We sell hand tools to electricians, panel builders and vehicle workshops, and have no crimping tool of our own for insulated terminals.
We need ratchet crimping pliers that give the same crimp whoever squeezes them.

1. One tool crimps DIN 46237 insulated terminals for 0.5–1, 1.5–2.5 and 4–6 mm² wire, without changing parts. Barrel and insulation sleeve are crimped in one stroke.
2. The terminals call for closed barrel heights of 2.1, 2.6 and 3.65 mm, each ±0.07 mm. Under load the crimp may come out at most 0.1 mm higher.
3. Allow crimping forces of 4, 6 and 8 kN for the three sizes, smallest first.
4. Sleeves up to 6.5 mm in diameter must go in freely. The tool must then hold the terminal by itself while the wire is fed in.
5. It is a one-handed tool. The largest crimp takes at most 350 N at the ends of the grips. The open grips span at most 100 mm, measured outside, 30 mm behind their front.
6. Once begun, a crimp can't be left half finished by accident. The user can free a wrong crimp by hand at any point of the stroke.
7. The user can take up wear with nothing but a screwdriver.
8. It lasts at least 10,000 crimps.
9. It is at most 250 mm long and 600 g in mass, for a tool pouch.
10. It is used in dry workshops and on building sites, with a drop of oil now and then.
11. We plan 50,000 a year at a middle price: cost matters, but a tool that crimps badly comes back.
12. We have presses, machining, heat treatment, surface finishing, plastics moulding and assembly. Our suppliers forge, cast, sinter, head, form wire and sell standard hardware.

# The design

**What 8 kN asks of one hand**

The nests lie side by side, with the largest nearest the jaw pivot A, where the lever is shortest. Its centre is 22.3 mm from A, so the largest crimp needs 8 kN × 22.3 mm = 178 Nm. The others sit at 32.5 and 41.5 mm and need 195 and 166 Nm.

| Drive | At the brief's limits | Result |
|---|---|---|
| Plain lever | 178 Nm / 350 N = 0.51 m of handle | Twice the length allowed |
| Two levers in series, fixed ratio | The hand gives 350 N × 0.134 m = 47 Nm, so the ratio is 3.8. An 18.5° jaw stroke then takes 70° of handle | Grips open beyond 100 mm |
| Toggle | Fast while bent, strong near straight | Chosen |

The toggle has four pivots: A (frame to jaw), B (jaw to handle), C (handle to link) and D (link to frame). B–C is 17.7 mm and C–D 23.5 mm. The handle swings about 46° in all.

**Closing past the point where the dies meet**

The dies' stop faces meet with the toggle 29° short of straight, and the ratchet lets go at 16°. Between the two, the toggle would lengthen from 39.87 to 40.76 mm. That 0.89 mm takes up the play in the pivots and stretches the tool, which loads the dies shut. The toggle never reaches straight, so a spring can reopen it. The grips meet just after release and so limit the overload.

At release the link carries about 5 kN: its line passes 41 mm from A, and the hand's own moment works against it. It acts 17.7 × sin 16° = 4.9 mm from B, so without friction the hand needs 5,000 × 4.9 / 134 = 183 N at the grip ends. Pin friction raises this to an estimated 270–305 N.

**A wide die on a narrow hinge**

Each terminal needs two crimps. An 8 mm die gives two 2.8 mm lands with a 2.4 mm relief between them. A 5 mm die would leave 1.3 mm lands.

A forged frame would need a deep slot milled for the jaw in every tool. Pairs of pressed plates make the slot by stacking. Two 2.5 mm jaw plates lie face to face between two 3 mm frame plates, and both pairs step outward to hold the dies. The pins stay short and in double shear: at A, (8 + 5) kN / (2 × 27.7 mm²) = 235 MPa.

The jaw's step is the most stressed place, at an estimated 1,000 MPa against a yield of about 1,500 MPa at 50 HRC. Its throat is therefore rounded only on the straight ramp between the two bends.

**A ratchet that sees the last 13°**

Teeth between jaw and frame would stop moving when the dies meet, just before the part of the stroke that matters. The link turns 13° more against the handle, so the teeth sit on the link, round C, and the pawl sits in the handle.

Seven teeth at 8° give six holding positions. The pawl is too long to pass in its middle position, so it props the handle whichever way the user reverses. A lever on the pawl frees it early.

**Taking up wear**

Shims behind the dies would mean taking the head apart. Instead, the pin at D is eccentric by 0.3 mm and keyed to a notched wheel. The user removes one screw, turns the wheel and puts the screw back. Five notches, 45° apart, move D by about 0.6 mm along the toggle. New tools start at the second notch; the three tighter ones are for worn tools.

**Pieces, materials and processes**

| Piece | Material | Process and what it asks of the shape |
|---|---|---|
| Frame and jaw plates | C45, hardened | Progressive die, holes reamed before hardening; bend radius at least two thicknesses |
| Handle plates | C45, hardened | Blanked; flat, so one piece serves both sides |
| Link plates | 16MnCr5, case hardened | Blanked, eyes reamed, teeth milled; rounded roots |
| Dies | 42CrMo4, hardened, phosphated | Investment cast, with 0.3 mm to spare on the stop faces, in the punches' hollows and on the nest floors under the barrel; these are milled after hardening, in one clamping for each die; holes machined |
| Pawl | Sintered steel, hardened | Pressed in two levels along one direction |
| Pivot pins | 42CrMo4, hardened | Headed, groove rolled, shank ground |
| Eccentric pin | 16MnCr5, case hardened | Headed, eccentric and flat milled, journals ground; enters from one side |
| Adjusting wheel | C45, hardened | Blanked; notches wider than the sheet is thick |
| Shoulder pins, jaw rivets | C10C | Headed; ends upset at assembly |
| Springs | Spring steel | Coiled, with hooks |
| Grips | PP core, TPE skin | Two-shot moulding; draft, and a pocket that snaps over the plates |

The steel plates and pivot pins are blackened and lightly oiled, which is enough for dry use.

**Bought parts**

These are the 4 mm dowels, M3 screws, E-clips, the wheel's retaining ring, a slotted spring pin and a grooved peg for the opening spring. The dowels carry the crimping force from die to plates; the screws only clamp.

**Order of assembly**

1. Lay down the back frame plate with its spacers, spring pin and fixed die. Pass pin A and the eccentric pin through from behind.
2. Rivet the jaw plates round the moving die, fit its dowels and screws, and add the jaw.
3. Add the link plates, the opening spring and the front frame plate. Upset the spacers and fit the fixed die's dowels and screws.
4. Rivet the handle plates round the pawl and its spring, then pin the handle at B and C.
5. Fit the wheel, clips, ring and lock screw. Push the grips on until they snap.
6. Oil, gauge the nests and pull-test sample crimps.

**Check against the brief**

| Need | Verdict |
|---|---|
| 1. Three sizes, both crimps in one stroke | Met: three nests, two lands each |
| 2. Closed heights | Met: as cast, each die strays ±0.1 mm at best and a height ±0.2 mm, so the faces that set it are milled, at extra cost. Measured from its stop faces, each die may then stray ±0.03 mm, which makes ±0.06 mm for the two; gauging sorts out dies that stray further |
| 2. At most 0.1 mm higher under load | Missed: 0.11–0.16 mm estimated. The jaw and frame plates must be deeper between pivot A and the dies; how much is to be worked out, with the added mass and hand force |
| 3. 4, 6 and 8 kN | To be tested; estimated stress is below yield |
| 4. 6.5 mm sleeve enters and is held | Met: over 7.5 mm from punch tips to nest floor when open; the first holding position leaves 7.0 mm under the punch's hollow, and the next ones close on the sleeve |
| 5. 350 N at grip ends | To be tested; 270–305 N estimated as drawn, more with a stiffer head |
| 5. 100 mm span | Met: 85 mm |
| 6. No half crimps | Six holding positions; the soft pawl pin, under an estimated 2.6 kN, sees 2,600 N / (2 × 6.6 mm²) = 197 MPa in shear, about where headed C10C yields. It needs a stronger steel, and is then to be tested |
| 6. Release by hand at any point | Missed in the last notches, where the grips crowd the lever and it takes a fingernail or a screwdriver. The pawl must be turned through its pivot by a lever outside the handle plates, where a thumb reaches it in every notch; its path past the guard is to be worked out |
| 7. Wear taken up with a screwdriver | Met: one cross-recess screw frees the wheel, and the three tighter notches take up 0.2, 0.4 and 0.5 mm |
| 8. 10,000 crimps | To be tested; about 17,000 estimated for the jaw |
| 9. 250 mm, 600 g | Met as drawn: 221 mm, about 500 g, which leaves about 100 g for the open points below |
| 10. Workshops and building sites | Met while dry; on a damp site the steel depends on its oil film, to be tested |
| 11. Middle price | Not costed; pieces, tooling and assembly at 50,000 a year have to be priced before release |

**Weak spots I accept**

- A tighter notch would cut the extra crimp height, but on a new tool it overloads the jaw.
- The load that shuts the dies makes every stroke heavy, even on small terminals. Held 65 mm along the grips, the tool needs an estimated 355–400 N for a crimp.
- Further back the open grips spread more: 110 mm at 70 mm along them.
- A sleeve over 7 mm is squeezed before the first click.
- A part-open tool has to open fully before it will close again.
- A hard object jammed in the front nest brings the jaw to an estimated 1,300 MPa, close to yield.

**Open points**

Not yet in the model that follows, and each holds up its release:


- a stiffer head
- a pawl the thumb can always free
- a stronger pawl pin

design.py (build123d, millimetres) builds the pieces and their assembly, and ends with product, the parts list, where each made piece names the folder of its shop programs. Its other words: bodies: what moves as one, the first standing still; joins: how the copies of a body hold; joints: a tree, each at 0 in the pose drawn; flexible: thin and springy; stops: copies that meet at the end of a range; loops: pins that close a linkage; followers: pushed along until they touch; springs: their two ends; order: each copy with the way it comes from, and how far; show: about six seconds of the product at work; stands: false if it is held, hung or bolted down; yearly: how many are made in a year; spec: the ratings, loads, sizes and flows of such a product.

FILE: design.py
"""Ratchet crimping pliers for insulated terminals, with the dies just met and the pawl in the last notch of the ratchet."""
import functools
from math import acos, atan2, cos, degrees, exp, radians, sin, tan

from build123d import *


def polar(r, angle):
    return Vector(r, 0).rotate(Axis.Z, angle)


def heading(v):
    return degrees(atan2(v.Y, v.X))


# The stack. Heights count from its middle; x runs from pivot A toward the grips.
T, SIDE_T = 2.5, 3  # jaw and link plates; frame and handle plates
PLAY, FIT = 0.1, 0.06  # beside plates and round rivets; in the pivots
INNER = T + PLAY  # inner faces of frame and handle plates
OUTER = INNER + SIDE_T
DIE_T = 8
# Steps behind the dies: x where it starts, height of the inner face, thickness, bend radius, angle
FRAME_STEP = (-9.2, INNER, SIDE_T, 6, 17)
JAW_STEP = (-8.5, 0, T, 5, 32)
JAW_THROAT = (-13, 3)  # x, radius: the edge runs straight through both bends of the step, and is rounded on the ramp between them

# Linkage: A frame to jaw, B jaw to handle, C handle to link, D link to frame
A, B, C, D = Vector(0, 0), Vector(27.5, -28.5), Vector(40.5, -16.5), Vector(48, 5.5)
JAW_OPEN = 18.5
PIVOT_HOLE = 6
PIVOT_D = PIVOT_HOLE - FIT
PIVOT_TIP = 8.2
PIVOT_HEAD = (9, 1.5)
CLIP_T, CLIP_PLAY, CLIP_Z = 0.7, 0.05, OUTER + 0.3  # the end play takes up the tolerance of the plates
CLIP_GROOVE, E_CLIP_D, RING_D = 5, 11, 7.4  # DIN 6799 5, and a crescent ring for the same groove

# Dies
NOSE_X, DIE_BACK, DIE_Y = -46.5, -15, -0.5
THROAT = 6.5  # from the dies' centre line to the plates
DIE_SCREW_X, DIE_ROW, DIE_PIN_PITCH = -30.5, 10.5, 7
SCREW_D, SCREW_PITCH, SCREW_HOLE = 3, 0.5, 3.4  # M3
DOWEL_D, DOWEL_SEAT, DOWEL_SLIP = 4.008, 3.99, 4.05  # ISO 8734 4 m6, at the middle of its tolerance: tight in the die, free in the plates
DIE_PIN_L, DIE_SCREW_L = 14, 6  # a screw from each side threads into the die
DIE_TANG = [(-18.5, THROAT - 0.2, 0.6), (-18.5, 13, 2), (-25, 18, 2), (-35, 18, 2), (NOSE_X, 11, 1)]
STOP_Y, HORN_Y, FLANK, DIE_PLAY = 2.3, -0.4, 15, 0.25
DIE_STOCK = 0.3  # on the castings' stop faces, hollows and barrel floors, which set the crimp heights; milled off after hardening
# Nests for DIN 46237 insulated terminals of 0.5-1, 1.5-2.5 and 4-6 mm2: x, mouth, crown, shut height
NESTS = [(-41.5, 7.2, 0.4, 2.1), (-32.5, 7.5, 0.8, 2.6), (-22.3, 9.6, 1.3, 3.65)]
RELIEF = (2.4, 1.4, 1)  # width, width of its floor, depth: parts the lands that crimp barrel and insulation
SLEEVE_ROOM = 0.6  # the insulation's land is so much deeper

# Small pins and rivets
PIN_HOLE, SHOULDER_D, PIN_HEAD = 3, 3.9, (3.6, 0.4)
PIN_D = PIN_HOLE - PLAY
STOP_PIN = Vector(5.5, 13)  # a shoulder pin that spaces the frame plates and stops the jaw
SPRING_PIN, SPRING_PIN_L = Vector(-1, 22.5), 10
RIVETS, RIVET_HOLE, RIVET_HEAD = [(0, -22), (17, -15.5)], 4, (5.5, 0.9)
JAW_TOP = STOP_PIN.rotate(Axis.Z, -JAW_OPEN).Y - SHOULDER_D / 2  # meets the stop pin
JAW_CROWN = 11.4  # over pivot A

# Adjuster, as set at the works. One notch looser gives 0.08 mm along the link; three tighter take up 0.2, 0.4 and 0.5 mm of wear
WHEEL_D, WHEEL_T, WHEEL_TURN = 15.6, 2, 115
NOTCHES, SPARE_NOTCHES, NOTCH_PITCH, NOTCH_D, LOCK_R, LOCK_TURN = 5, 3, 45, 3.3, 8, 158
LOCK_SCREW_L = 4  # ends 1 mm short of the link
LOCK_HOLES = [D + polar(LOCK_R, LOCK_TURN), D + polar(LOCK_R + 0.5, 200)]
ECCENTRIC, ECCENTRIC_HOLE, JOURNAL_HOLE = 0.3, 7.5, 9
FLAT = 2.4
ECCENTRIC_HEAD = (12, 1.5)
ECCENTRIC_TIP = 10
LINK_D = D + polar(ECCENTRIC, WHEEL_TURN)
LINK_L, LINK_TURN, LINK_W = (LINK_D - C).length, heading(LINK_D - C), 13.5
PEG, PEG_BOSS, PEG_SEAT = Vector(LINK_L + 12.5, -4), 2.1, 2  # on an arm of the back link plate, thinned for the spring's hook
PEG_D, PEG_L, PEG_HEAD, PEG_NECK = 1.6, 3, (2.8, 1), 1  # ISO 8746 grooved pin
ARM_STEP = LINK_L + 8

# Ratchet. Its teeth hold both ways, so a stroke can't be turned back until it is finished.
# The last tooth passes the pawl 13 degrees after the dies have met: that is 0.9 mm along the link, 0.4 for play and 0.5 for the stretch of a crimp.
PAWL_LINE, PAWL_TILT, PAWL_REACH, PAWL_END, NOSE_R = -4, 34, 5.6, 3, 0.6
PAWL_AT, PAWL_TURN = C + polar(20.5, PAWL_LINE), PAWL_LINE + PAWL_TILT
PAWL_T, ARM_T, PAWL_HUB, PAWL_EYE, EYE_D, EYE_BOSS = 4.9, 3, 3.6, 7.5, 2, 2.5
# The lever is turned forward so that it clears the spring's coil when the pawl trails over the teeth, tilted up to 52 degrees the other way
LEVER_L, LEVER_W, LEVER_TURN, LEVER_THROW = 12.5, 3.6, 58, 25  # the teeth are free after 15 degrees of the throw, which ends just short of the link
ANCHOR = C + polar(50, PAWL_LINE)
TEETH, TOOTH_PITCH, TOOTH_R, LAST_LAND = 7, 8, 0.3, 4.8  # pitch and land in degrees
PAWL_CORNER = PAWL_AT - C + Vector(NOSE_R - PAWL_REACH, PAWL_END / 2 - NOSE_R).rotate(Axis.Z, PAWL_TURN)
TOOTH_SLOPE = PAWL_TURN - heading(PAWL_CORNER)  # the flank lies flat on the end of the pawl
ROOT_R, ROOT_TURN = PAWL_CORNER.length - NOSE_R / cos(radians(TOOTH_SLOPE)), heading(PAWL_CORNER) - LINK_TURN
TIP_R = ROOT_R * cos(radians(TOOTH_SLOPE)) / cos(radians(TOOTH_SLOPE + TOOTH_PITCH / 2))

# Springs: wire, outside diameter, coils, free length
OPENER = (0.8, 4.7, 41, 40)
PAWL_SPRING = (0.4, 4.8, 17.25, 15.5)

# Grips, each in its own frame: x along the flat inner face, y away from it
FIXED_GRIP = Pos(68, -2.8) * Rot(0, 0, 2.9)
MOVING_GRIP = Pos(66.5, -8.3) * Rot(0, 0, -5.7) * Rot(180, 0, 0)
SECTION = [(0, 0), (0.005, 0.35), (0.02, 0.68), (0.05, 0.87), (0.12, 0.965), (0.35, 1), (0.6, 0.97), (0.8, 0.82), (0.93, 0.56), (0.985, 0.28), (1, 0)]
SECTION_RUN = [0, 3.5, 7, 9, 11, 15.5, 20.5, 25, 28.5, 31.5, 34.5]
BOW, BOW_Y = 16.5, 9  # the guard sweeps forward by BOW, most of it within BOW_Y of the inner face
# Rows: x, y0, y1, half thickness, tuck of the inner corners, share of the bow
LIP = [(0.6, 1.4, 29.6, 9.6, 0, 1), (0.8, 0.7, 30.4, 10.3, 0, 1), (1.4, 0.2, 30.9, 10.8, 0, 1), (2.5, 0, 30.9, 11, 0, 1)]
SHAFT = [LIP[-1], (8, 0, 28, 10.6, 0, 1), (16, 0, 24.4, 10.5, 0.03, 0.8), (29, 0, 21.5, 10.5, 0.1, 0.4), (46, 0, 20, 10.5, 0.16, 0.05),
         (64, 0, 18.6, 10.5, 0.17, -0.1), (82, 0, 16.1, 10.5, 0.1, -0.25), (97.5, 0, 13.8, 10.5, 0, -0.5)]
BUTT = [SHAFT[-1], (98.8, 0.2, 13.5, 10, 0, -0.5), (99.8, 0.7, 12.9, 8.4, 0, -0.5), (100.5, 1.4, 12.1, 5.4, 0, -0.5), (100.7, 2.2, 11.3, 2.5, 0, -0.5)]
MID = LIP[-1][3]  # height of the middle above the floor
SKIN_T = 1.4
SKIN_EDGE = [(-10.5, 33), (-9.8, 22), (-7.8, 13), (-3, 6.2), (5.5, 2.8), (13, 3.8), (21.5, 7.6), (33, 10.8), (45, 12.1), (60, 11.7),
             (75, 9.2), (85, 5.8), (92.5, 3.4), (97.5, 4.8), (100.5, 9.5), (101.5, 17)]
GROOVES, GROOVE_X, GROOVE_PITCH, GROOVE_W, GROOVE_DEPTH = 12, 8.5, 7.15, 2.6, 0.5
GROOVE_WAVE = [(-0.3, 1), (0.3, -1.2), (0, -3), (1.8, -5.8)]  # from the grip's back
TANG_BACK = [(-21.5, 27.2, 15), (-2, 19.8, 30), (12, 17, 60), (45, 15, 60), (92, 10, 3)]
TANG_Y, TANG_PIN, BARB_H = 2.2, (66, 7.5), 1
BARB_X, BARB_L = 21.5, 9
POCKET_END, POCKET_Z, DRAFT = (99.5, 102.5, 9.3), 6, 0.55
LEDGES = [(32, 0, 5), (-9, 14.2, 12)]  # x, y, width
SLOT_END, GRIP_PLAY = 65, 0.02


def seen_from(frame, corners):
    return [(*tuple((frame * Pos(x, y)).position)[:2], r) for x, y, r in corners]


def outline(corners):
    """A face from corners (x, y, radius)."""
    with BuildSketch() as face:
        with BuildLine():
            FilletPolyline([c[:2] for c in corners], radius=[c[2] for c in corners], close=True)
        make_face()
    return face.sketch


def boss(before, centre, r, after):
    """Corners of an anticlockwise outline that runs from before, round centre, to after."""
    a, b = Vector(before[:2]) - centre, Vector(after[:2]) - centre
    start, end = heading(a) + degrees(acos(r / a.length)), heading(b) - degrees(acos(r / b.length))
    quarter = (end - start) % 360 / 4
    corners = [centre + polar(r / cos(radians(quarter)), start + k * quarter) for k in (1, 3)]
    return [before, *[(p.X, p.Y, r - 0.01) for p in corners], after]


def tang_y(x):
    return TANG_Y + (x - BARB_X) * tan(radians(DRAFT))


def tang():
    """The part of a plate inside the grip, with the barb that snaps into the window."""
    end, heel = TANG_BACK[-1][0], BARB_X + BARB_L
    barb = [(heel, tang_y(heel), 1), (heel - 2.5, TANG_Y - BARB_H, 1), (BARB_X, TANG_Y - BARB_H, 0.15), (BARB_X, TANG_Y + 0.15, 0.4)]
    return [*TANG_BACK[2:], (end, tang_y(end), 3), *barb]


def die_holes(side):
    """The screw and the two pins of the fixed (1) or the moving (-1) die."""
    y = DIE_Y + side * DIE_ROW
    return (DIE_SCREW_X, y), [(DIE_SCREW_X + k * DIE_PIN_PITCH, y) for k in (-1, 1)]


def step_sizes(step):
    """Length of the straight ramp between a step's two bends, and of the whole step in plan."""
    _, low, t, r, angle = step
    a = radians(angle)
    ramp = (DIE_T / 2 - low - (2 * r + t) * (1 - cos(a))) / sin(a)
    return ramp, (2 * r + t) * sin(a) + ramp * cos(a)


def stepped(corners, step, side):
    """A front (1) or back (-1) plate that steps out to take the die."""
    x, low, t, r, angle = step
    lead, run = (r + t / 2) * tan(radians(angle / 2)), step_sizes(step)[1]
    z0, z1 = side * (low + t / 2), side * (DIE_T + t) / 2
    with BuildLine(Plane.XZ.offset(50)) as middle:
        FilletPolyline((200, z0), (x - lead, z0), (x - run + lead, z1), (-60, z1), radius=r + t / 2)
    plan = extrude(outline(corners), amount=10, both=True)
    with BuildPart() as plate:
        for edge in middle.edges():
            thicken((Face.extrude(edge, (0, 100, 0)) & plan).faces(), amount=t / 2, both=True)
    return plate.part


def pierced(part, holes):
    with BuildPart() as piece:
        add(part)
        for place, d in holes:
            with Locations(place):
                Hole(d / 2, 20)
    return piece.part


def frame_corners():
    edge = DIE_Y + THROAT
    return [(NOSE_X, edge, 1.5), (-11, edge, 3.8), *boss((-10.2, 1.5, 1.5), A, 9, (11.5, -1.7, 16)), *boss((41, -1.7, 10), D, 9.4, (57, -0.2, 8)),
            *seen_from(FIXED_GRIP, [*TANG_BACK[:2], *tang()][::-1]), (-1, 27.5, 10), (-34, 20.5, 3), (NOSE_X, 12.5, 1.5)]


def frame_holes(side):
    screw, pins = die_holes(1)
    small = [STOP_PIN, SPRING_PIN, (FIXED_GRIP * Pos(TANG_PIN)).position]
    return [(A, PIVOT_HOLE), (D, PIVOT_HOLE if side > 0 else JOURNAL_HOLE), *[(p, DOWEL_SLIP) for p in pins], (screw, SCREW_HOLE),
            *[(p, PIN_HOLE) for p in small], *[(p, SCREW_D) for p in LOCK_HOLES if side > 0]]


def make_frame_plate(side):
    return pierced(stepped(frame_corners(), FRAME_STEP, side), frame_holes(side))


def jaw_corners():
    edge = DIE_Y - THROAT
    return [(NOSE_X, edge, 1.3), (NOSE_X, -13.6, 1.5), *boss((-34.3, -22, 3), B, 7, (30.5, -19, 6)), (30, -12, 4), (18, -2.6, 4),
            (14, JAW_TOP, 3), (7, JAW_TOP, 1.5), (3, JAW_CROWN, 5), (-6, JAW_CROWN, 6), (JAW_STEP[0], 1, 6), (JAW_THROAT[0], edge, JAW_THROAT[1])]


def jaw_holes():
    screw, pins = die_holes(-1)
    return [(A, PIVOT_HOLE), (B, PIVOT_HOLE), *[(p, DOWEL_SLIP) for p in pins], (screw, SCREW_HOLE), *[(p, RIVET_HOLE) for p in RIVETS]]


def make_jaw_plate(side):
    return pierced(stepped(jaw_corners(), JAW_STEP, side), jaw_holes())


def handle_corners():
    neck, *rest = seen_from(MOVING_GRIP, [(-9, 21, 30), *tang()])
    return [*boss((35, -8.2, 3), B, 7.5, neck), *rest]


def handle_holes():
    return [(B, PIVOT_HOLE), (C, PIVOT_HOLE), *[(p, PIN_HOLE) for p in (PAWL_AT, ANCHOR, (MOVING_GRIP * Pos(TANG_PIN)).position)]]


def make_handle_plate():
    with BuildPart() as plate:
        extrude(outline(handle_corners()), amount=SIDE_T, dir=(0, 0, 1))
    return pierced(plate.part, handle_holes())


def ratchet(stock=0.0):
    """Corners of the toothed sector about C, from its opening end; stock raises the teeth."""
    turns = [ROOT_TURN + k * TOOTH_PITCH / 2 for k in range(2 - 2 * TEETH, 2)]
    turns += [turns[-1] + LAST_LAND, turns[-1] + LAST_LAND + TOOTH_PITCH / 2]
    end, tip, root = (ROOT_R - 1.2, 1.5), (TIP_R + stock, TOOTH_R), (ROOT_R + stock, NOSE_R - 0.05)
    return [(*tuple(polar(r, turn))[:2], rounding) for (r, rounding), turn in zip([end, *[tip, root] * (TEETH - 1), tip, tip, end], turns)]


def link_corners(side, stock=0.0):
    first, *rest = ratchet(stock)
    w = LINK_W / 2
    arm = [(LINK_L - 2, -w, 6), *boss((LINK_L + 5, -9.5, 4), PEG, PEG_BOSS, (LINK_L + w, PEG.Y, 1.2))]
    top = arm if side < 0 else [(LINK_L + w, -w, w - 0.01)]
    return [*boss((LINK_L / 2, w, 0), A, w, first)[1:], *rest, (10, -w, 3), *top, (LINK_L + w, w, w - 0.01)]


def link_holes(side):
    return [(A, PIVOT_HOLE), ((LINK_L, 0), ECCENTRIC_HOLE), *[(PEG, PEG_D)] * (side < 0)]


def make_link_plate(side):
    with BuildPart() as plate:
        extrude(outline(link_corners(side)), amount=T, dir=(0, 0, 1))
        with Locations((ARM_STEP, 0, PEG_SEAT)):
            Box(LINK_W, 2 * LINK_W, T, align=(Align.MIN, Align.CENTER, Align.MIN), mode=Mode.SUBTRACT)
    return pierced(plate.part, link_holes(side))


def pawl_plan():
    """A square nose that props on one corner as the handles close and on the other as they open, a tail for the spring, and the release lever."""
    end, neck, w = PAWL_END / 2, 0.1 - PAWL_HUB, LEVER_W / 2
    tail = [(PAWL_EYE + EYE_BOSS, y, EYE_BOSS - 0.2) for y in (-EYE_BOSS, EYE_BOSS)]
    *tip, root = seen_from(Rot(0, 0, LEVER_TURN), [(LEVER_L + w, -w, w - 0.2), (LEVER_L + w, w, w - 0.2), (PAWL_HUB, w, 2)])
    return outline([(-PAWL_REACH, end, NOSE_R), (-PAWL_REACH, -end, NOSE_R), *boss((neck, -end, 0.6), A, PAWL_HUB, tail[0]), tail[1],
                    (5.4, EYE_BOSS, 0.7), *tip, *boss(root, A, PAWL_HUB, (neck, end, 0.6))])


def pawl_head():
    """Nose and hub are as thick as the link."""
    with BuildSketch() as head:
        add(pawl_plan())
        with Locations((-1.5, 0)):
            Circle(PAWL_REACH + 0.5, mode=Mode.INTERSECT)
    return head.sketch


PAWL_HOLES = [(A, SHOULDER_D + PLAY), ((PAWL_EYE, 0), EYE_D)]


def make_pawl():
    with BuildPart() as pawl:
        extrude(pawl_head(), amount=PAWL_T / 2, both=True)
        extrude(pawl_plan(), amount=ARM_T / 2, both=True)
    return pierced(pawl.part, PAWL_HOLES)


def make_wheel():
    with BuildPart() as wheel:
        with BuildSketch():
            Circle((PIVOT_HOLE + PLAY) / 2)
            split(bisect_by=Plane.YZ.offset(FLAT + PLAY / 2), keep=Keep.BOTTOM)
        key = extrude(amount=WHEEL_T, mode=Mode.PRIVATE)
        with BuildSketch() as plan:
            Circle(WHEEL_D / 2)
            with PolarLocations(LOCK_R, NOTCHES, LOCK_TURN - WHEEL_TURN - SPARE_NOTCHES * NOTCH_PITCH, NOTCH_PITCH * NOTCHES):
                Circle(NOTCH_D / 2, mode=Mode.SUBTRACT)
            fillet([v for v in plan.vertices() if abs(Vector(v).length - WHEEL_D / 2) < 0.01 and abs(v.Y) > 0.01], 0.5)
        extrude(amount=WHEEL_T)
        add(key, mode=Mode.SUBTRACT)
    return wheel.part


def nest_half(mouth, y):
    return mouth / 2 - (STOP_Y - y) * tan(radians(FLANK))


def about(x, half):
    return [(x - w, y, r) for w, y, r in half] + [(x + w, y, r) for w, y, r in half[::-1]]


def die_plan(side, face, stock):
    """A die's outline as a face: its working face from the nose backward, then its tang."""
    stop = STOP_Y - side * stock
    back = [(DIE_BACK, DIE_Y + side * (THROAT - 1.3), 0.6), *[(x, DIE_Y + side * y, r) for x, y, r in DIE_TANG]]
    return outline([(NOSE_X, stop, 0.3), *face, (DIE_BACK, stop, 0.3), *back])


def relief(x, y, half, side):
    """A groove along the crown (1) or the floor (-1) of a nest, with sloping walls that flare the crimp."""
    top, floor, depth = RELIEF
    wall = [(y - 2 * side, top / 2), (y, top / 2), (y + side * depth, floor / 2)]
    with BuildPart() as groove:
        with BuildSketch(Plane.YZ.offset(x)):
            Polygon(*wall, *[(u, -v) for u, v in wall[::-1]], align=None)
        extrude(amount=half, both=True)
    return groove.part


def fixed_die_casting(stock=DIE_STOCK):
    """Three hollow-faced punches between the stop faces, each with two ridges."""
    face, reliefs, stop = [], [], STOP_Y - stock
    for x, mouth, crown, _ in NESTS:
        horn = nest_half(mouth, HORN_Y) - DIE_PLAY
        face += about(x, [(nest_half(mouth, stop) - DIE_PLAY, stop, 0.3), (horn, HORN_Y, 0.25), (horn - 0.6, HORN_Y, 0.25), (horn - 1.4, crown - stock, 1.3)])
        reliefs.append(relief(x, crown, horn - 0.9, 1))
    with BuildPart() as die:
        extrude(die_plan(1, face, stock), amount=DIE_T / 2, both=True)
        add(reliefs, mode=Mode.SUBTRACT)
    return die.part


def moving_die_casting(stock=DIE_STOCK):
    """Three nests, each with a land for the barrel and a deeper one for the sleeve."""
    stop = STOP_Y + stock
    with BuildPart() as die:
        for rise, way in ((stock, -1), (-SLEEVE_ROOM, 1)):
            face = []
            for x, mouth, crown, height in NESTS:
                floor = crown - height + rise
                face += about(x, [(nest_half(mouth, stop), stop, 0.5), (nest_half(mouth, floor), floor, 1.5)])
            extrude(die_plan(-1, face, stock), amount=DIE_T / 2, dir=(0, 0, way))
        add([relief(x, crown - height, nest_half(mouth, crown - height), -1) for x, mouth, crown, height in NESTS], mode=Mode.SUBTRACT)
    return die.part


def drilled_die(casting, side):
    screw, pins = die_holes(side)
    return pierced(casting, [(screw, SCREW_D), *[(p, DOWEL_SEAT) for p in pins]])


def make_fixed_die():
    return drilled_die(fixed_die_casting(stock=0), 1)


def make_moving_die():
    return drilled_die(moving_die_casting(stock=0), -1)


def turned(profile):
    """A round piece from corners (radius, z, rounding), from the axis to the axis."""
    with BuildPart() as piece:
        with BuildSketch(Plane.XZ):
            add(outline(profile))
        revolve(axis=Axis.Z)
    return piece.part


def pin_head(head):
    d, h = head
    return [(0, -OUTER - h, 0), (d / 2, -OUTER - h, 0.5), (d / 2, -OUTER, 0)]


def pin_tip(z, tip):
    r, groove, top = PIVOT_D / 2, CLIP_GROOVE / 2, z + CLIP_T + CLIP_PLAY
    return [(r, z, 0), (groove, z, 0), (groove, top, 0), (r, top, 0), (r, tip, 0.5), (0, tip, 0)]


def make_pivot_pin():
    return turned([*pin_head(PIVOT_HEAD), (PIVOT_D / 2, -OUTER, 0), *pin_tip(CLIP_Z, PIVOT_TIP)])


def make_eccentric_pin():
    journal = (JOURNAL_HOLE - FIT) / 2
    with BuildPart() as pin:
        add(turned([*pin_head(ECCENTRIC_HEAD), (journal, -OUTER, 0), (journal, -INNER, 0), (PIVOT_D / 2, -INNER, 0),
                    *pin_tip(CLIP_Z + WHEEL_T, ECCENTRIC_TIP)]))
        with BuildSketch(Plane.XY.offset(-INNER)):
            with Locations((ECCENTRIC, 0)):
                Circle((ECCENTRIC_HOLE - FIT) / 2)
        extrude(amount=INNER + T)
        with Locations((FLAT, 0, OUTER - PLAY)):
            Box(PIVOT_D, PIVOT_D, ECCENTRIC_TIP, align=(Align.MIN, Align.CENTER, Align.MIN), mode=Mode.SUBTRACT)
    return pin.part


def both_ends(half):
    return [(r, -z, f) for r, z, f in half[::-1]] + half

def make_shoulder_pin():
    """Spaces two plates; both ends are upset."""
    r, (d, h) = PIN_D / 2, PIN_HEAD
    return turned(both_ends([(SHOULDER_D / 2, INNER, 0), (r, INNER, 0), (r, OUTER, 0), (d / 2, OUTER, 0), (d / 2, OUTER + h, h - 0.05), (0, OUTER + h, 0)]))


def dome(head, z):
    d, h = head
    with BuildPart() as cap:
        with BuildSketch(Plane.XZ):
            with BuildLine():
                Polyline((0, z + h), (0, z), (d / 2, z))
                TangentArc((0, z + h), (d / 2, z), tangent=(1, 0))
            make_face()
        revolve(axis=Axis.Z)
    return cap.part


def make_rivet():
    with BuildPart() as rivet:
        add(dome(RIVET_HEAD, T))
        mirror(about=Plane.XY)
        Cylinder((RIVET_HOLE - PLAY) / 2, 2 * T)
    return rivet.part

def make_screw(length, head_d, head_h):
    """M3, cross recess."""
    with BuildPart() as screw:
        add(turned([(0, -length, 0), (SCREW_D / 2, -length, 0.3), (SCREW_D / 2, 0, 0), (head_d / 2, 0, 0), (head_d / 2, head_h - 1, 0.6), (0, head_h - 1, 0)]))
        add(dome((head_d - 0.6, 1.1), head_h - 1.1))
        for plane in (Plane.XZ, Plane.YZ):
            with BuildSketch(plane):
                Polygon((-0.6, head_h - 1.7), (0.6, head_h - 1.7), (0.4 * head_d, head_h), (-0.4 * head_d, head_h), align=None)
            extrude(amount=0.45, both=True, mode=Mode.SUBTRACT)
        with Locations((0, 0, head_h - 0.8)):
            Cone(0.65, 1.3, 1.6, mode=Mode.SUBTRACT)
    return screw.part


def make_clip(outside, lugs):
    """Open toward +x; an E-clip is relieved between its three lugs."""
    with BuildPart() as clip:
        with BuildSketch():
            Circle(outside / 2)
            mouth = [(CLIP_GROOVE / 2, -56), (outside, -34), (outside, 34), (CLIP_GROOVE / 2, 56)]
            Polygon(A, *[polar(*corner) for corner in mouth], align=None, mode=Mode.SUBTRACT)
            Circle(CLIP_GROOVE / 2, mode=Mode.SUBTRACT)
            for start in (90, 200) * lugs:
                with BuildLine():
                    arc = CenterArc(A, 0.37 * outside, start, 70)
                    Polyline(arc @ 1, A, arc @ 0)
                make_face(mode=Mode.SUBTRACT)
        extrude(amount=CLIP_T)
    return clip.part


def make_die_pin():
    with BuildPart() as pin:
        Cylinder(DOWEL_D / 2, DIE_PIN_L)
        chamfer(pin.edges().filter_by(GeomType.CIRCLE), DOWEL_D / 10)
    return pin.part


def make_spring_pin():
    """ISO 8752, heavy duty."""
    d, wall = PIN_HOLE, PIN_HOLE / 5
    with BuildPart() as pin:
        Cylinder(d / 2, SPRING_PIN_L)
        chamfer(pin.edges().filter_by(GeomType.CIRCLE), wall, wall / 2)
        Cylinder(d / 2 - wall, SPRING_PIN_L, mode=Mode.SUBTRACT)
        with Locations((0, -d / 2)):
            Box(0.12 * d, d, SPRING_PIN_L, mode=Mode.SUBTRACT)
    return pin.part


def make_peg():
    with BuildPart() as peg:
        add(dome(PEG_HEAD, 0))
        Cylinder(PEG_D / 2, PEG_L, align=(Align.CENTER, Align.CENTER, Align.MAX))
    return peg.part


def make_spring(sizes, ends):
    """A tension spring along z, with a hook at each end."""
    wire, outside, coils, _ = sizes
    length, r = (ends[1] - ends[0]).length, (outside - wire) / 2
    with BuildPart() as hook:
        with BuildLine(Plane.XZ) as path:
            Line((r, 2 * r + wire), (r, r))
            CenterArc((0, r), r, 0, -200)
        with BuildSketch(Plane((r, 0, 2 * r + wire))):
            Circle(0.48 * wire)
        sweep(path=path.line)
    with BuildPart() as spring:
        with BuildSketch(Plane.XY.offset(2 * r - wire / 2)):
            Circle(outside / 2)
            Circle(outside / 2 - wire, mode=Mode.SUBTRACT)
        extrude(amount=length - 4 * r + wire)
        add([hook.part, Pos(0, 0, length) * Rot(0, 0, 360 * coils) * Rot(180, 0, 0) * hook.part])
        Cylinder(outside, length, align=(Align.CENTER, Align.CENTER, Align.MIN), mode=Mode.INTERSECT)
    return spring.part


def grip_section(row, under=0.0):
    x, y0, y1, half, tuck, bow = row
    points = []
    for across, up in SECTION:
        y = y0 + across * (y1 - under - y0)
        points.append((x - bow * BOW * (1 - exp(-y / BOW_Y)), y, up * (half - under) * (1 - tuck * max(0, 1 - across / 0.55) ** 2)))
    return [Edge.make_spline([(x, y, side * z) for x, y, z in points], parameters=SECTION_RUN) for side in (1, -1)]


@functools.cache
def grip_body(under=0.0):
    """The grip's outer shape, or its shaft so far under the surface."""
    runs = [[grip_section(row, under) for row in rows] for rows in ([SHAFT] if under else [LIP, SHAFT, BUTT])]
    sides = [face for run in runs for face in Shell.make_loft([Wire(section) for section in run]).faces()]
    ends = [Face.make_surface_from_curves(*section) for section in (runs[0][0], runs[-1][-1])]
    return Solid(Shell(sides + ends)).fix()


@functools.cache
def skin_room():
    """Where the first shot leaves room for the second."""
    with BuildPart() as room:
        with BuildSketch():
            with BuildLine():
                Spline(SKIN_EDGE)
                Polyline(SKIN_EDGE[-1], (SKIN_EDGE[-1][0], SKIN_EDGE[0][1]), SKIN_EDGE[0])
            make_face()
        extrude(amount=15, both=True)
        add(grip_body(SKIN_T), mode=Mode.SUBTRACT)
    return room.part


@functools.cache
def grooves():
    back = Spline([edge @ 1 for edge, _ in map(grip_section, SHAFT)])
    with BuildPart() as cuts:
        for k in range(GROOVES):
            x = GROOVE_X + k * GROOVE_PITCH
            y = back.edge().intersect(Plane.YZ.offset(x))[0].Y
            with BuildSketch():
                with BuildLine():
                    near, far = (Spline([(x + dx + way * GROOVE_W / 2, y + dy) for dx, dy in GROOVE_WAVE]) for way in (-1, 1))
                    Line(near @ 0, far @ 0)
                    Line(near @ 1, far @ 1)
                make_face()
        extrude(amount=15, both=True)
        add(grip_body(GROOVE_DEPTH), mode=Mode.SUBTRACT)
    return cuts.part


def grip_pocket(front=-40):
    """Tapers along x; four ledges bear on the plates. The lips beside the slot are thinned at the root, and bend as the barbs pass."""
    heel, end, top = POCKET_END
    back = [(x, y + GRIP_PLAY, r) for x, y, r in TANG_BACK]
    wide = POCKET_Z + (end - front) * tan(radians(DRAFT))
    with BuildPart() as pocket:
        extrude(outline([(front, tang_y(front) - GRIP_PLAY, 0), (heel, tang_y(heel) - GRIP_PLAY, 1), (end, top, 1), *back[::-1], (front, back[0][1] + 1, 0)]), amount=wide, both=True)
        with BuildSketch(Plane.XZ):
            Polygon((front, -wide), (end, -POCKET_Z), (end, POCKET_Z), (front, wide), align=None)
        extrude(amount=-40, mode=Mode.INTERSECT)
        fillet([edge for edge in pocket.edges() if abs(edge.center().Z) > 1 and edge.center().X > front + 1], 0.7)
        with BuildSketch(Plane.YZ.offset(BARB_X)):
            Polygon((TANG_Y + 1, 0), (TANG_Y, T), (TANG_Y - BARB_H, OUTER), (TANG_Y + 0.3, OUTER + 1), align=None)
            mirror(about=Plane.XZ)
        extrude(amount=front - BARB_X)
        for side in (-1, 1):
            with BuildSketch(Plane.XY.offset(side * (OUTER + GRIP_PLAY))):
                for x, y, width in LEDGES:
                    with Locations((x, y)):
                        Rectangle(end - x, width, align=Align.MIN)
            extrude(amount=side * 3, mode=Mode.SUBTRACT)
    return pocket.part


def grip_slot(out=1):
    """The slot in the inner face, in which the release lever swings, and the window for the barbs."""
    with BuildPart() as slot:
        with BuildSketch(Plane.XZ.offset(out)):
            with Locations((SLOT_END, 0)):
                Rectangle(SLOT_END + 10, 2 * T, align=(Align.MAX, Align.CENTER))
            with Locations((BARB_X + BARB_L / 2, 0)):
                Rectangle(BARB_L + 3 * PLAY, 2 * OUTER + 4 * PLAY)
        extrude(amount=-out - 3)
    return slot.part


def make_grip_core():
    with BuildPart() as core:
        add(grip_body())
        for room in (skin_room(), grip_pocket(), grip_slot()):
            add(room, mode=Mode.SUBTRACT)
    return core.part


def make_grip_skin():
    with BuildPart() as skin:
        add(grip_body())
        add(skin_room(), mode=Mode.INTERSECT)
        add(grooves(), mode=Mode.SUBTRACT)
    return skin.part


def handle_swing(jaw):
    """How far the handle turns on B when the jaw turns so far on A."""
    reach = LINK_D - B.rotate(Axis.Z, jaw)
    arm = (C - B).length
    fold = degrees(acos((arm**2 + reach.length**2 - LINK_L**2) / (2 * arm * reach.length)))
    return heading(reach) - fold - heading(C - B) - jaw


def hooked(a, b, past_a, past_b):
    """The tips of a spring's hooks, which lie so far past its two anchors."""
    way, up = (b - a).normalized(), Vector(0, 0, MID)
    return a - way * past_a + up, b + way * past_b + up


OPENER_ENDS = hooked(SPRING_PIN, C + PEG.rotate(Axis.Z, LINK_TURN), (PIN_HOLE + OPENER[0]) / 2, (PEG_D + OPENER[0]) / 2)
PAWL_SPRING_ENDS = hooked(ANCHOR, PAWL_AT + polar(PAWL_EYE, PAWL_TURN), (SHOULDER_D + PAWL_SPRING[0]) / 2, PAWL_SPRING[0])


def at(place, z=0.0, turn=0.0):
    return Pos(0, 0, MID + z) * Pos(place) * Rot(0, 0, turn)


def along(ends):
    return Location(Plane(ends[0], x_dir=(ends[1] - ends[0]).rotate(Axis.Z, 90).normalized(), z_dir=ends[1] - ends[0]))


if __name__ == "__main__":
    middle, link = at(A), at(C, turn=LINK_TURN)
    grips = [middle * FIXED_GRIP, middle * MOVING_GRIP]
    dies = [(SIDE_T, *die_holes(1)), (T, *die_holes(-1))]
    handle_plate, pivot_pin, shoulder_pin = make_handle_plate(), make_pivot_pin(), make_shoulder_pin()
    rivet, die_pin, die_screw = make_rivet(), make_die_pin(), make_screw(DIE_SCREW_L, 6.3, 1.9)
    clip, core, skin = make_clip(E_CLIP_D, True), make_grip_core(), make_grip_skin()
    assembly = Compound(children=[
        middle * make_frame_plate(-1),  # Back frame plate-1
        middle * make_frame_plate(1),  # Front frame plate-1
        middle * make_jaw_plate(-1),  # Back jaw plate-1
        middle * make_jaw_plate(1),  # Front jaw plate-1
        *[at(A, z) * handle_plate for z in (-OUTER, INNER)],  # Handle plate
        link * Pos(0, 0, -T) * make_link_plate(-1),  # Back link plate-1
        link * make_link_plate(1),  # Front link plate-1
        middle * make_fixed_die(),  # Fixed die-1
        middle * make_moving_die(),  # Moving die-1
        *[at(p) * die_pin for _, _, pins in dies for p in pins],  # Die pin
        *[at(p) * Rot(flip, 0, 20) * Pos(0, 0, DIE_T / 2 + t) * die_screw for t, p, _ in dies for flip in (0, 180)],  # Die screw
        *[at(p) * rivet for p in RIVETS],  # Jaw rivet
        link * Pos(PEG.X, PEG.Y, PEG_SEAT - T + PEG_NECK) * make_peg(),  # Spring peg-1
        *[at(p) * pivot_pin for p in (A, B, C)],  # Pivot pin
        *[at(p, CLIP_Z, turn) * clip for p, turn in ((A, -35), (B, 220), (C, 205))],  # Pivot clip
        at(D, 0, WHEEL_TURN) * make_eccentric_pin(),  # Eccentric pin-1
        at(D, OUTER, WHEEL_TURN) * make_wheel(),  # Adjusting wheel-1
        at(D, CLIP_Z + WHEEL_T, WHEEL_TURN) * make_clip(RING_D, False),  # Wheel ring-1
        at(LOCK_HOLES[0], OUTER + WHEEL_T, 30) * make_screw(LOCK_SCREW_L, 5.6, 2.4),  # Lock screw-1
        *[place * shoulder_pin for place in (grips[0] * Pos(TANG_PIN), at(ANCHOR), grips[1] * Pos(TANG_PIN), at(STOP_PIN), at(PAWL_AT))],  # Shoulder pin
        at(SPRING_PIN) * make_spring_pin(),  # Spring pin-1
        at(PAWL_AT, 0, PAWL_TURN) * make_pawl(),  # Pawl-1
        along(OPENER_ENDS) * make_spring(OPENER, OPENER_ENDS),  # Opening spring-1
        along(PAWL_SPRING_ENDS) * make_spring(PAWL_SPRING, PAWL_SPRING_ENDS),  # Pawl spring-1
        *[place * core for place in grips],  # Grip core
        *[place * skin for place in grips],  # Grip skin
    ])


def made(folder, material, finish="blackened steel", **more):
    return {"folder": folder, "material": material, "finish": finish, **more}


def copies(name, *numbers):
    return [f"{name}-{n}" for n in numbers]


def hinge(name, on, moves, place, **more):
    return {"name": name, "type": "hinge", "on": on, "moves": moves, "at": at(place).position, "axis": [0, 0, 1], **more}


def put(names, way, travel=20):
    return {"put": names, "from": way, "travel": travel}


UP, DOWN = [0, 0, 1], [0, 0, -1]
OPEN = handle_swing(JAW_OPEN)
FRAME_PLATES, JAW_PLATES, HANDLE_PLATES = ["Back frame plate-1", "Front frame plate-1"], ["Back jaw plate-1", "Front jaw plate-1"], copies("Handle plate", 1, 2)
LINK_PLATES = ["Back link plate-1", "Front link plate-1"]
FRAME_PINS, HANDLE_PINS = copies("Shoulder pin", 1, 4), copies("Shoulder pin", 2, 3, 5)
UNSCREWED = 360 * (LOCK_SCREW_L / SCREW_PITCH + 1)

product = {
    "name": "Ratchet crimping pliers",
    "yearly": 50000,
    "pieces": {
        "Back frame plate": made("back_frame_plate", "steel C45"),
        "Front frame plate": made("front_frame_plate", "steel C45"),
        "Back jaw plate": made("back_jaw_plate", "steel C45"),
        "Front jaw plate": made("front_jaw_plate", "steel C45"),
        "Handle plate": made("handle_plate", "steel C45"),
        "Back link plate": made("back_link_plate", "case-hardening steel 16MnCr5"),
        "Front link plate": made("front_link_plate", "case-hardening steel 16MnCr5"),
        "Pawl": made("pawl", "sintered steel"),
        "Fixed die": made("fixed_die", "alloy steel 42CrMo4", "#3b4045 phosphated steel"),
        "Moving die": made("moving_die", "alloy steel 42CrMo4", "#3b4045 phosphated steel"),
        "Pivot pin": made("pivot_pin", "alloy steel 42CrMo4"),
        "Eccentric pin": made("eccentric_pin", "case-hardening steel 16MnCr5"),
        "Adjusting wheel": made("adjusting_wheel", "steel C45"),
        "Shoulder pin": made("shoulder_pin", "cold-heading steel C10C", set=True),
        "Jaw rivet": made("jaw_rivet", "cold-heading steel C10C", set=True),
        "Opening spring": made("opening_spring", "spring steel"),
        "Pawl spring": made("pawl_spring", "spring steel"),
        "Grip core": made("grip_core", "PP", "#d2301f plastic"),
        "Grip skin": made("grip_skin", "TPE", "#323336 plastic"),
        "Die pin": {"bought": "hardened dowel pin ISO 8734 4 m6 x 14, 58 HRC", "material": "bearing steel 100Cr6", "finish": "#5f5d58 steel", "grams": 1.37},
        "Spring peg": {"bought": "grooved pin 1.6 x 3, round head, steel, ISO 8746", "material": "mild steel", "finish": "zinc steel", "grams": 0.076},
        "Die screw": {"bought": "binding head screw JIS B 1111 M3 x 6, cross recess, with locking patch", "material": "steel", "finish": "blackened steel", "grams": 0.6,
                      "threads": [{"male": True, "d": SCREW_D, "pitch": SCREW_PITCH, "from": [0, 0, 0], "to": [0, 0, -DIE_SCREW_L]}]},
        "Lock screw": {"bought": "ISO7045 M3x4", "finish": "blackened steel"},  # class 8.8
        "Pivot clip": {"bought": "DIN6799 5", "finish": "blackened steel"},
        "Wheel ring": {"bought": "crescent retaining ring for a 6 mm shaft, groove 5 x 0.74", "material": "spring steel", "finish": "blackened steel", "grams": 0.09, "flexible": True},
        "Spring pin": {"bought": "slotted spring pin ISO 8752 3 x 10, heavy duty, 6.32 kN", "material": "spring steel", "finish": "blackened steel", "grams": 0.326, "flexible": True},
    },
    "bodies": {
        "frame": FRAME_PLATES,
        "jaw": [*JAW_PLATES, "Moving die-1", *copies("Die pin", 3, 4), *copies("Die screw", 3, 4), *copies("Jaw rivet", 1, 2)],
        "handle": [*HANDLE_PLATES, *copies("Pivot pin", 2, 3), *copies("Pivot clip", 2, 3), *HANDLE_PINS, "Pawl spring-1", "Grip core-2", "Grip skin-2"],
        "link": [*LINK_PLATES, "Spring peg-1"],
        "pawl": ["Pawl-1"],
        "adjuster": ["Eccentric pin-1", "Adjusting wheel-1", "Wheel ring-1"],
        "lock screw": ["Lock screw-1"],
    },
    "joins": [
        *[[pin, "Fixed die-1", "press"] for pin in copies("Die pin", 1, 2)],
        *[[pin, "Moving die-1", "press"] for pin in copies("Die pin", 3, 4)],
        *[["Spring pin-1", plate, "press"] for plate in FRAME_PLATES],
        ["Spring peg-1", "Back link plate-1", "press"],
        *[[pin, plate, "stake"] for pins, plates in ((FRAME_PINS, FRAME_PLATES), (HANDLE_PINS, HANDLE_PLATES), (copies("Jaw rivet", 1, 2), JAW_PLATES))
          for pin in pins for plate in plates],
        *[[f"Pivot clip-{n}", f"Pivot pin-{n}", "snap"] for n in (1, 2, 3)],
        ["Wheel ring-1", "Eccentric pin-1", "snap"],
        *[[f"Grip core-{n}", plate, "snap"] for n, plates in ((1, FRAME_PLATES), (2, HANDLE_PLATES)) for plate in plates],
        *[[f"Grip skin-{n}", f"Grip core-{n}", "overmould"] for n in (1, 2)],
    ],
    "joints": [
        hinge("jaw", "frame", "jaw", A),
        hinge("squeeze", "jaw", "handle", B, range=[OPEN, 0], after={"adjust": 0}, holds_by=["Pawl-1", "Back link plate-1"]),  # both link plates hold it
        {**hinge("unlock", "frame", "lock screw", LOCK_HOLES[0], range=[0, UNSCREWED], comes_out=True), "type": "screw", "pitch": SCREW_PITCH},
        hinge("adjust", "frame", "adjuster", D, after={"unlock": UNSCREWED, "squeeze": OPEN / 2}, holds_by=["Lock screw-1", "Adjusting wheel-1"]),
        hinge("link", "handle", "link", C),
        hinge("pawl", "handle", "pawl", PAWL_AT, range=[-PAWL_TILT, LEVER_THROW]),
    ],
    "loops": [{"between": ["link", "adjuster"], "at": at(LINK_D).position, "axis": UP}],
    "stops": [{"joint": "squeeze", "at": 0, "between": ["Moving die-1", "Fixed die-1"]},
              {"joint": "squeeze", "at": OPEN, "between": ["Back jaw plate-1", "Shoulder pin-4"]}],  # both jaw plates meet the pin
    "followers": [{"joint": "pawl", "between": ["Pawl-1", "Back link plate-1"], "toward": -1}],
    "springs": [{"copy": "Opening spring-1", "from": ["frame", OPENER_ENDS[0]], "to": ["link", OPENER_ENDS[1]]},
                {"copy": "Pawl spring-1", "from": ["handle", PAWL_SPRING_ENDS[0]], "to": ["pawl", PAWL_SPRING_ENDS[1]]}],
    "order": [
        put(["Back frame plate-1"], UP),
        put([*FRAME_PINS, "Spring pin-1", "Fixed die-1"], UP),
        put(["Pivot pin-1", "Eccentric pin-1"], DOWN),
        {"group": "jaw", "steps": [put(["Back jaw plate-1"], UP), put(["Moving die-1"], UP), put(["Front jaw plate-1"], UP),
                                   put([*copies("Jaw rivet", 1, 2), *copies("Die pin", 3, 4), "Die screw-3"], UP), put(["Die screw-4"], DOWN)]},
        put(["@jaw"], UP),
        {"group": "link", "steps": [put(["Back link plate-1"], UP), put(["Spring peg-1"], UP)]},
        put(["@link"], UP),
        put(["Front link plate-1"], UP),
        put(["Opening spring-1"], UP),
        put(["Front frame plate-1"], UP),
        put([*copies("Die pin", 1, 2), "Die screw-1"], UP),
        put(["Die screw-2"], DOWN),
        {"group": "handle", "steps": [put(["Handle plate-1"], UP), put(HANDLE_PINS, UP), put(["Pawl-1"], UP), put(["Pawl spring-1"], UP), put(["Handle plate-2"], UP)]},
        put(["@handle"], [1, 0, 0], 45),
        put(copies("Pivot pin", 2, 3), DOWN),
        put(["Adjusting wheel-1"], UP),
        *[put([name], polar(-1, turn), 8) for name, turn in (("Pivot clip-1", -35), ("Pivot clip-2", 220), ("Pivot clip-3", 205), ("Wheel ring-1", WHEEL_TURN))],
        put(["Lock screw-1"], UP),
        *[step for n, grip in ((1, FIXED_GRIP), (2, MOVING_GRIP)) for step in (
            {"group": f"grip {n}", "steps": [put([f"Grip core-{n}"], UP), put([f"Grip skin-{n}"], UP)]}, put([f"@grip {n}"], grip.x_axis.direction, 100))],
    ],
    "show": [{"move": {"squeeze": angle, "adjust": 0}, "seconds": seconds} for angle, seconds in ((OPEN, 1.4), (0, 2.4), (OPEN, 1), (0, 1.4))],
    "stands": False,
    "spec": {"size": [220, None, None], "grams": 500, "loads": [{"joint": "squeeze", "newtons": 300}]},
}
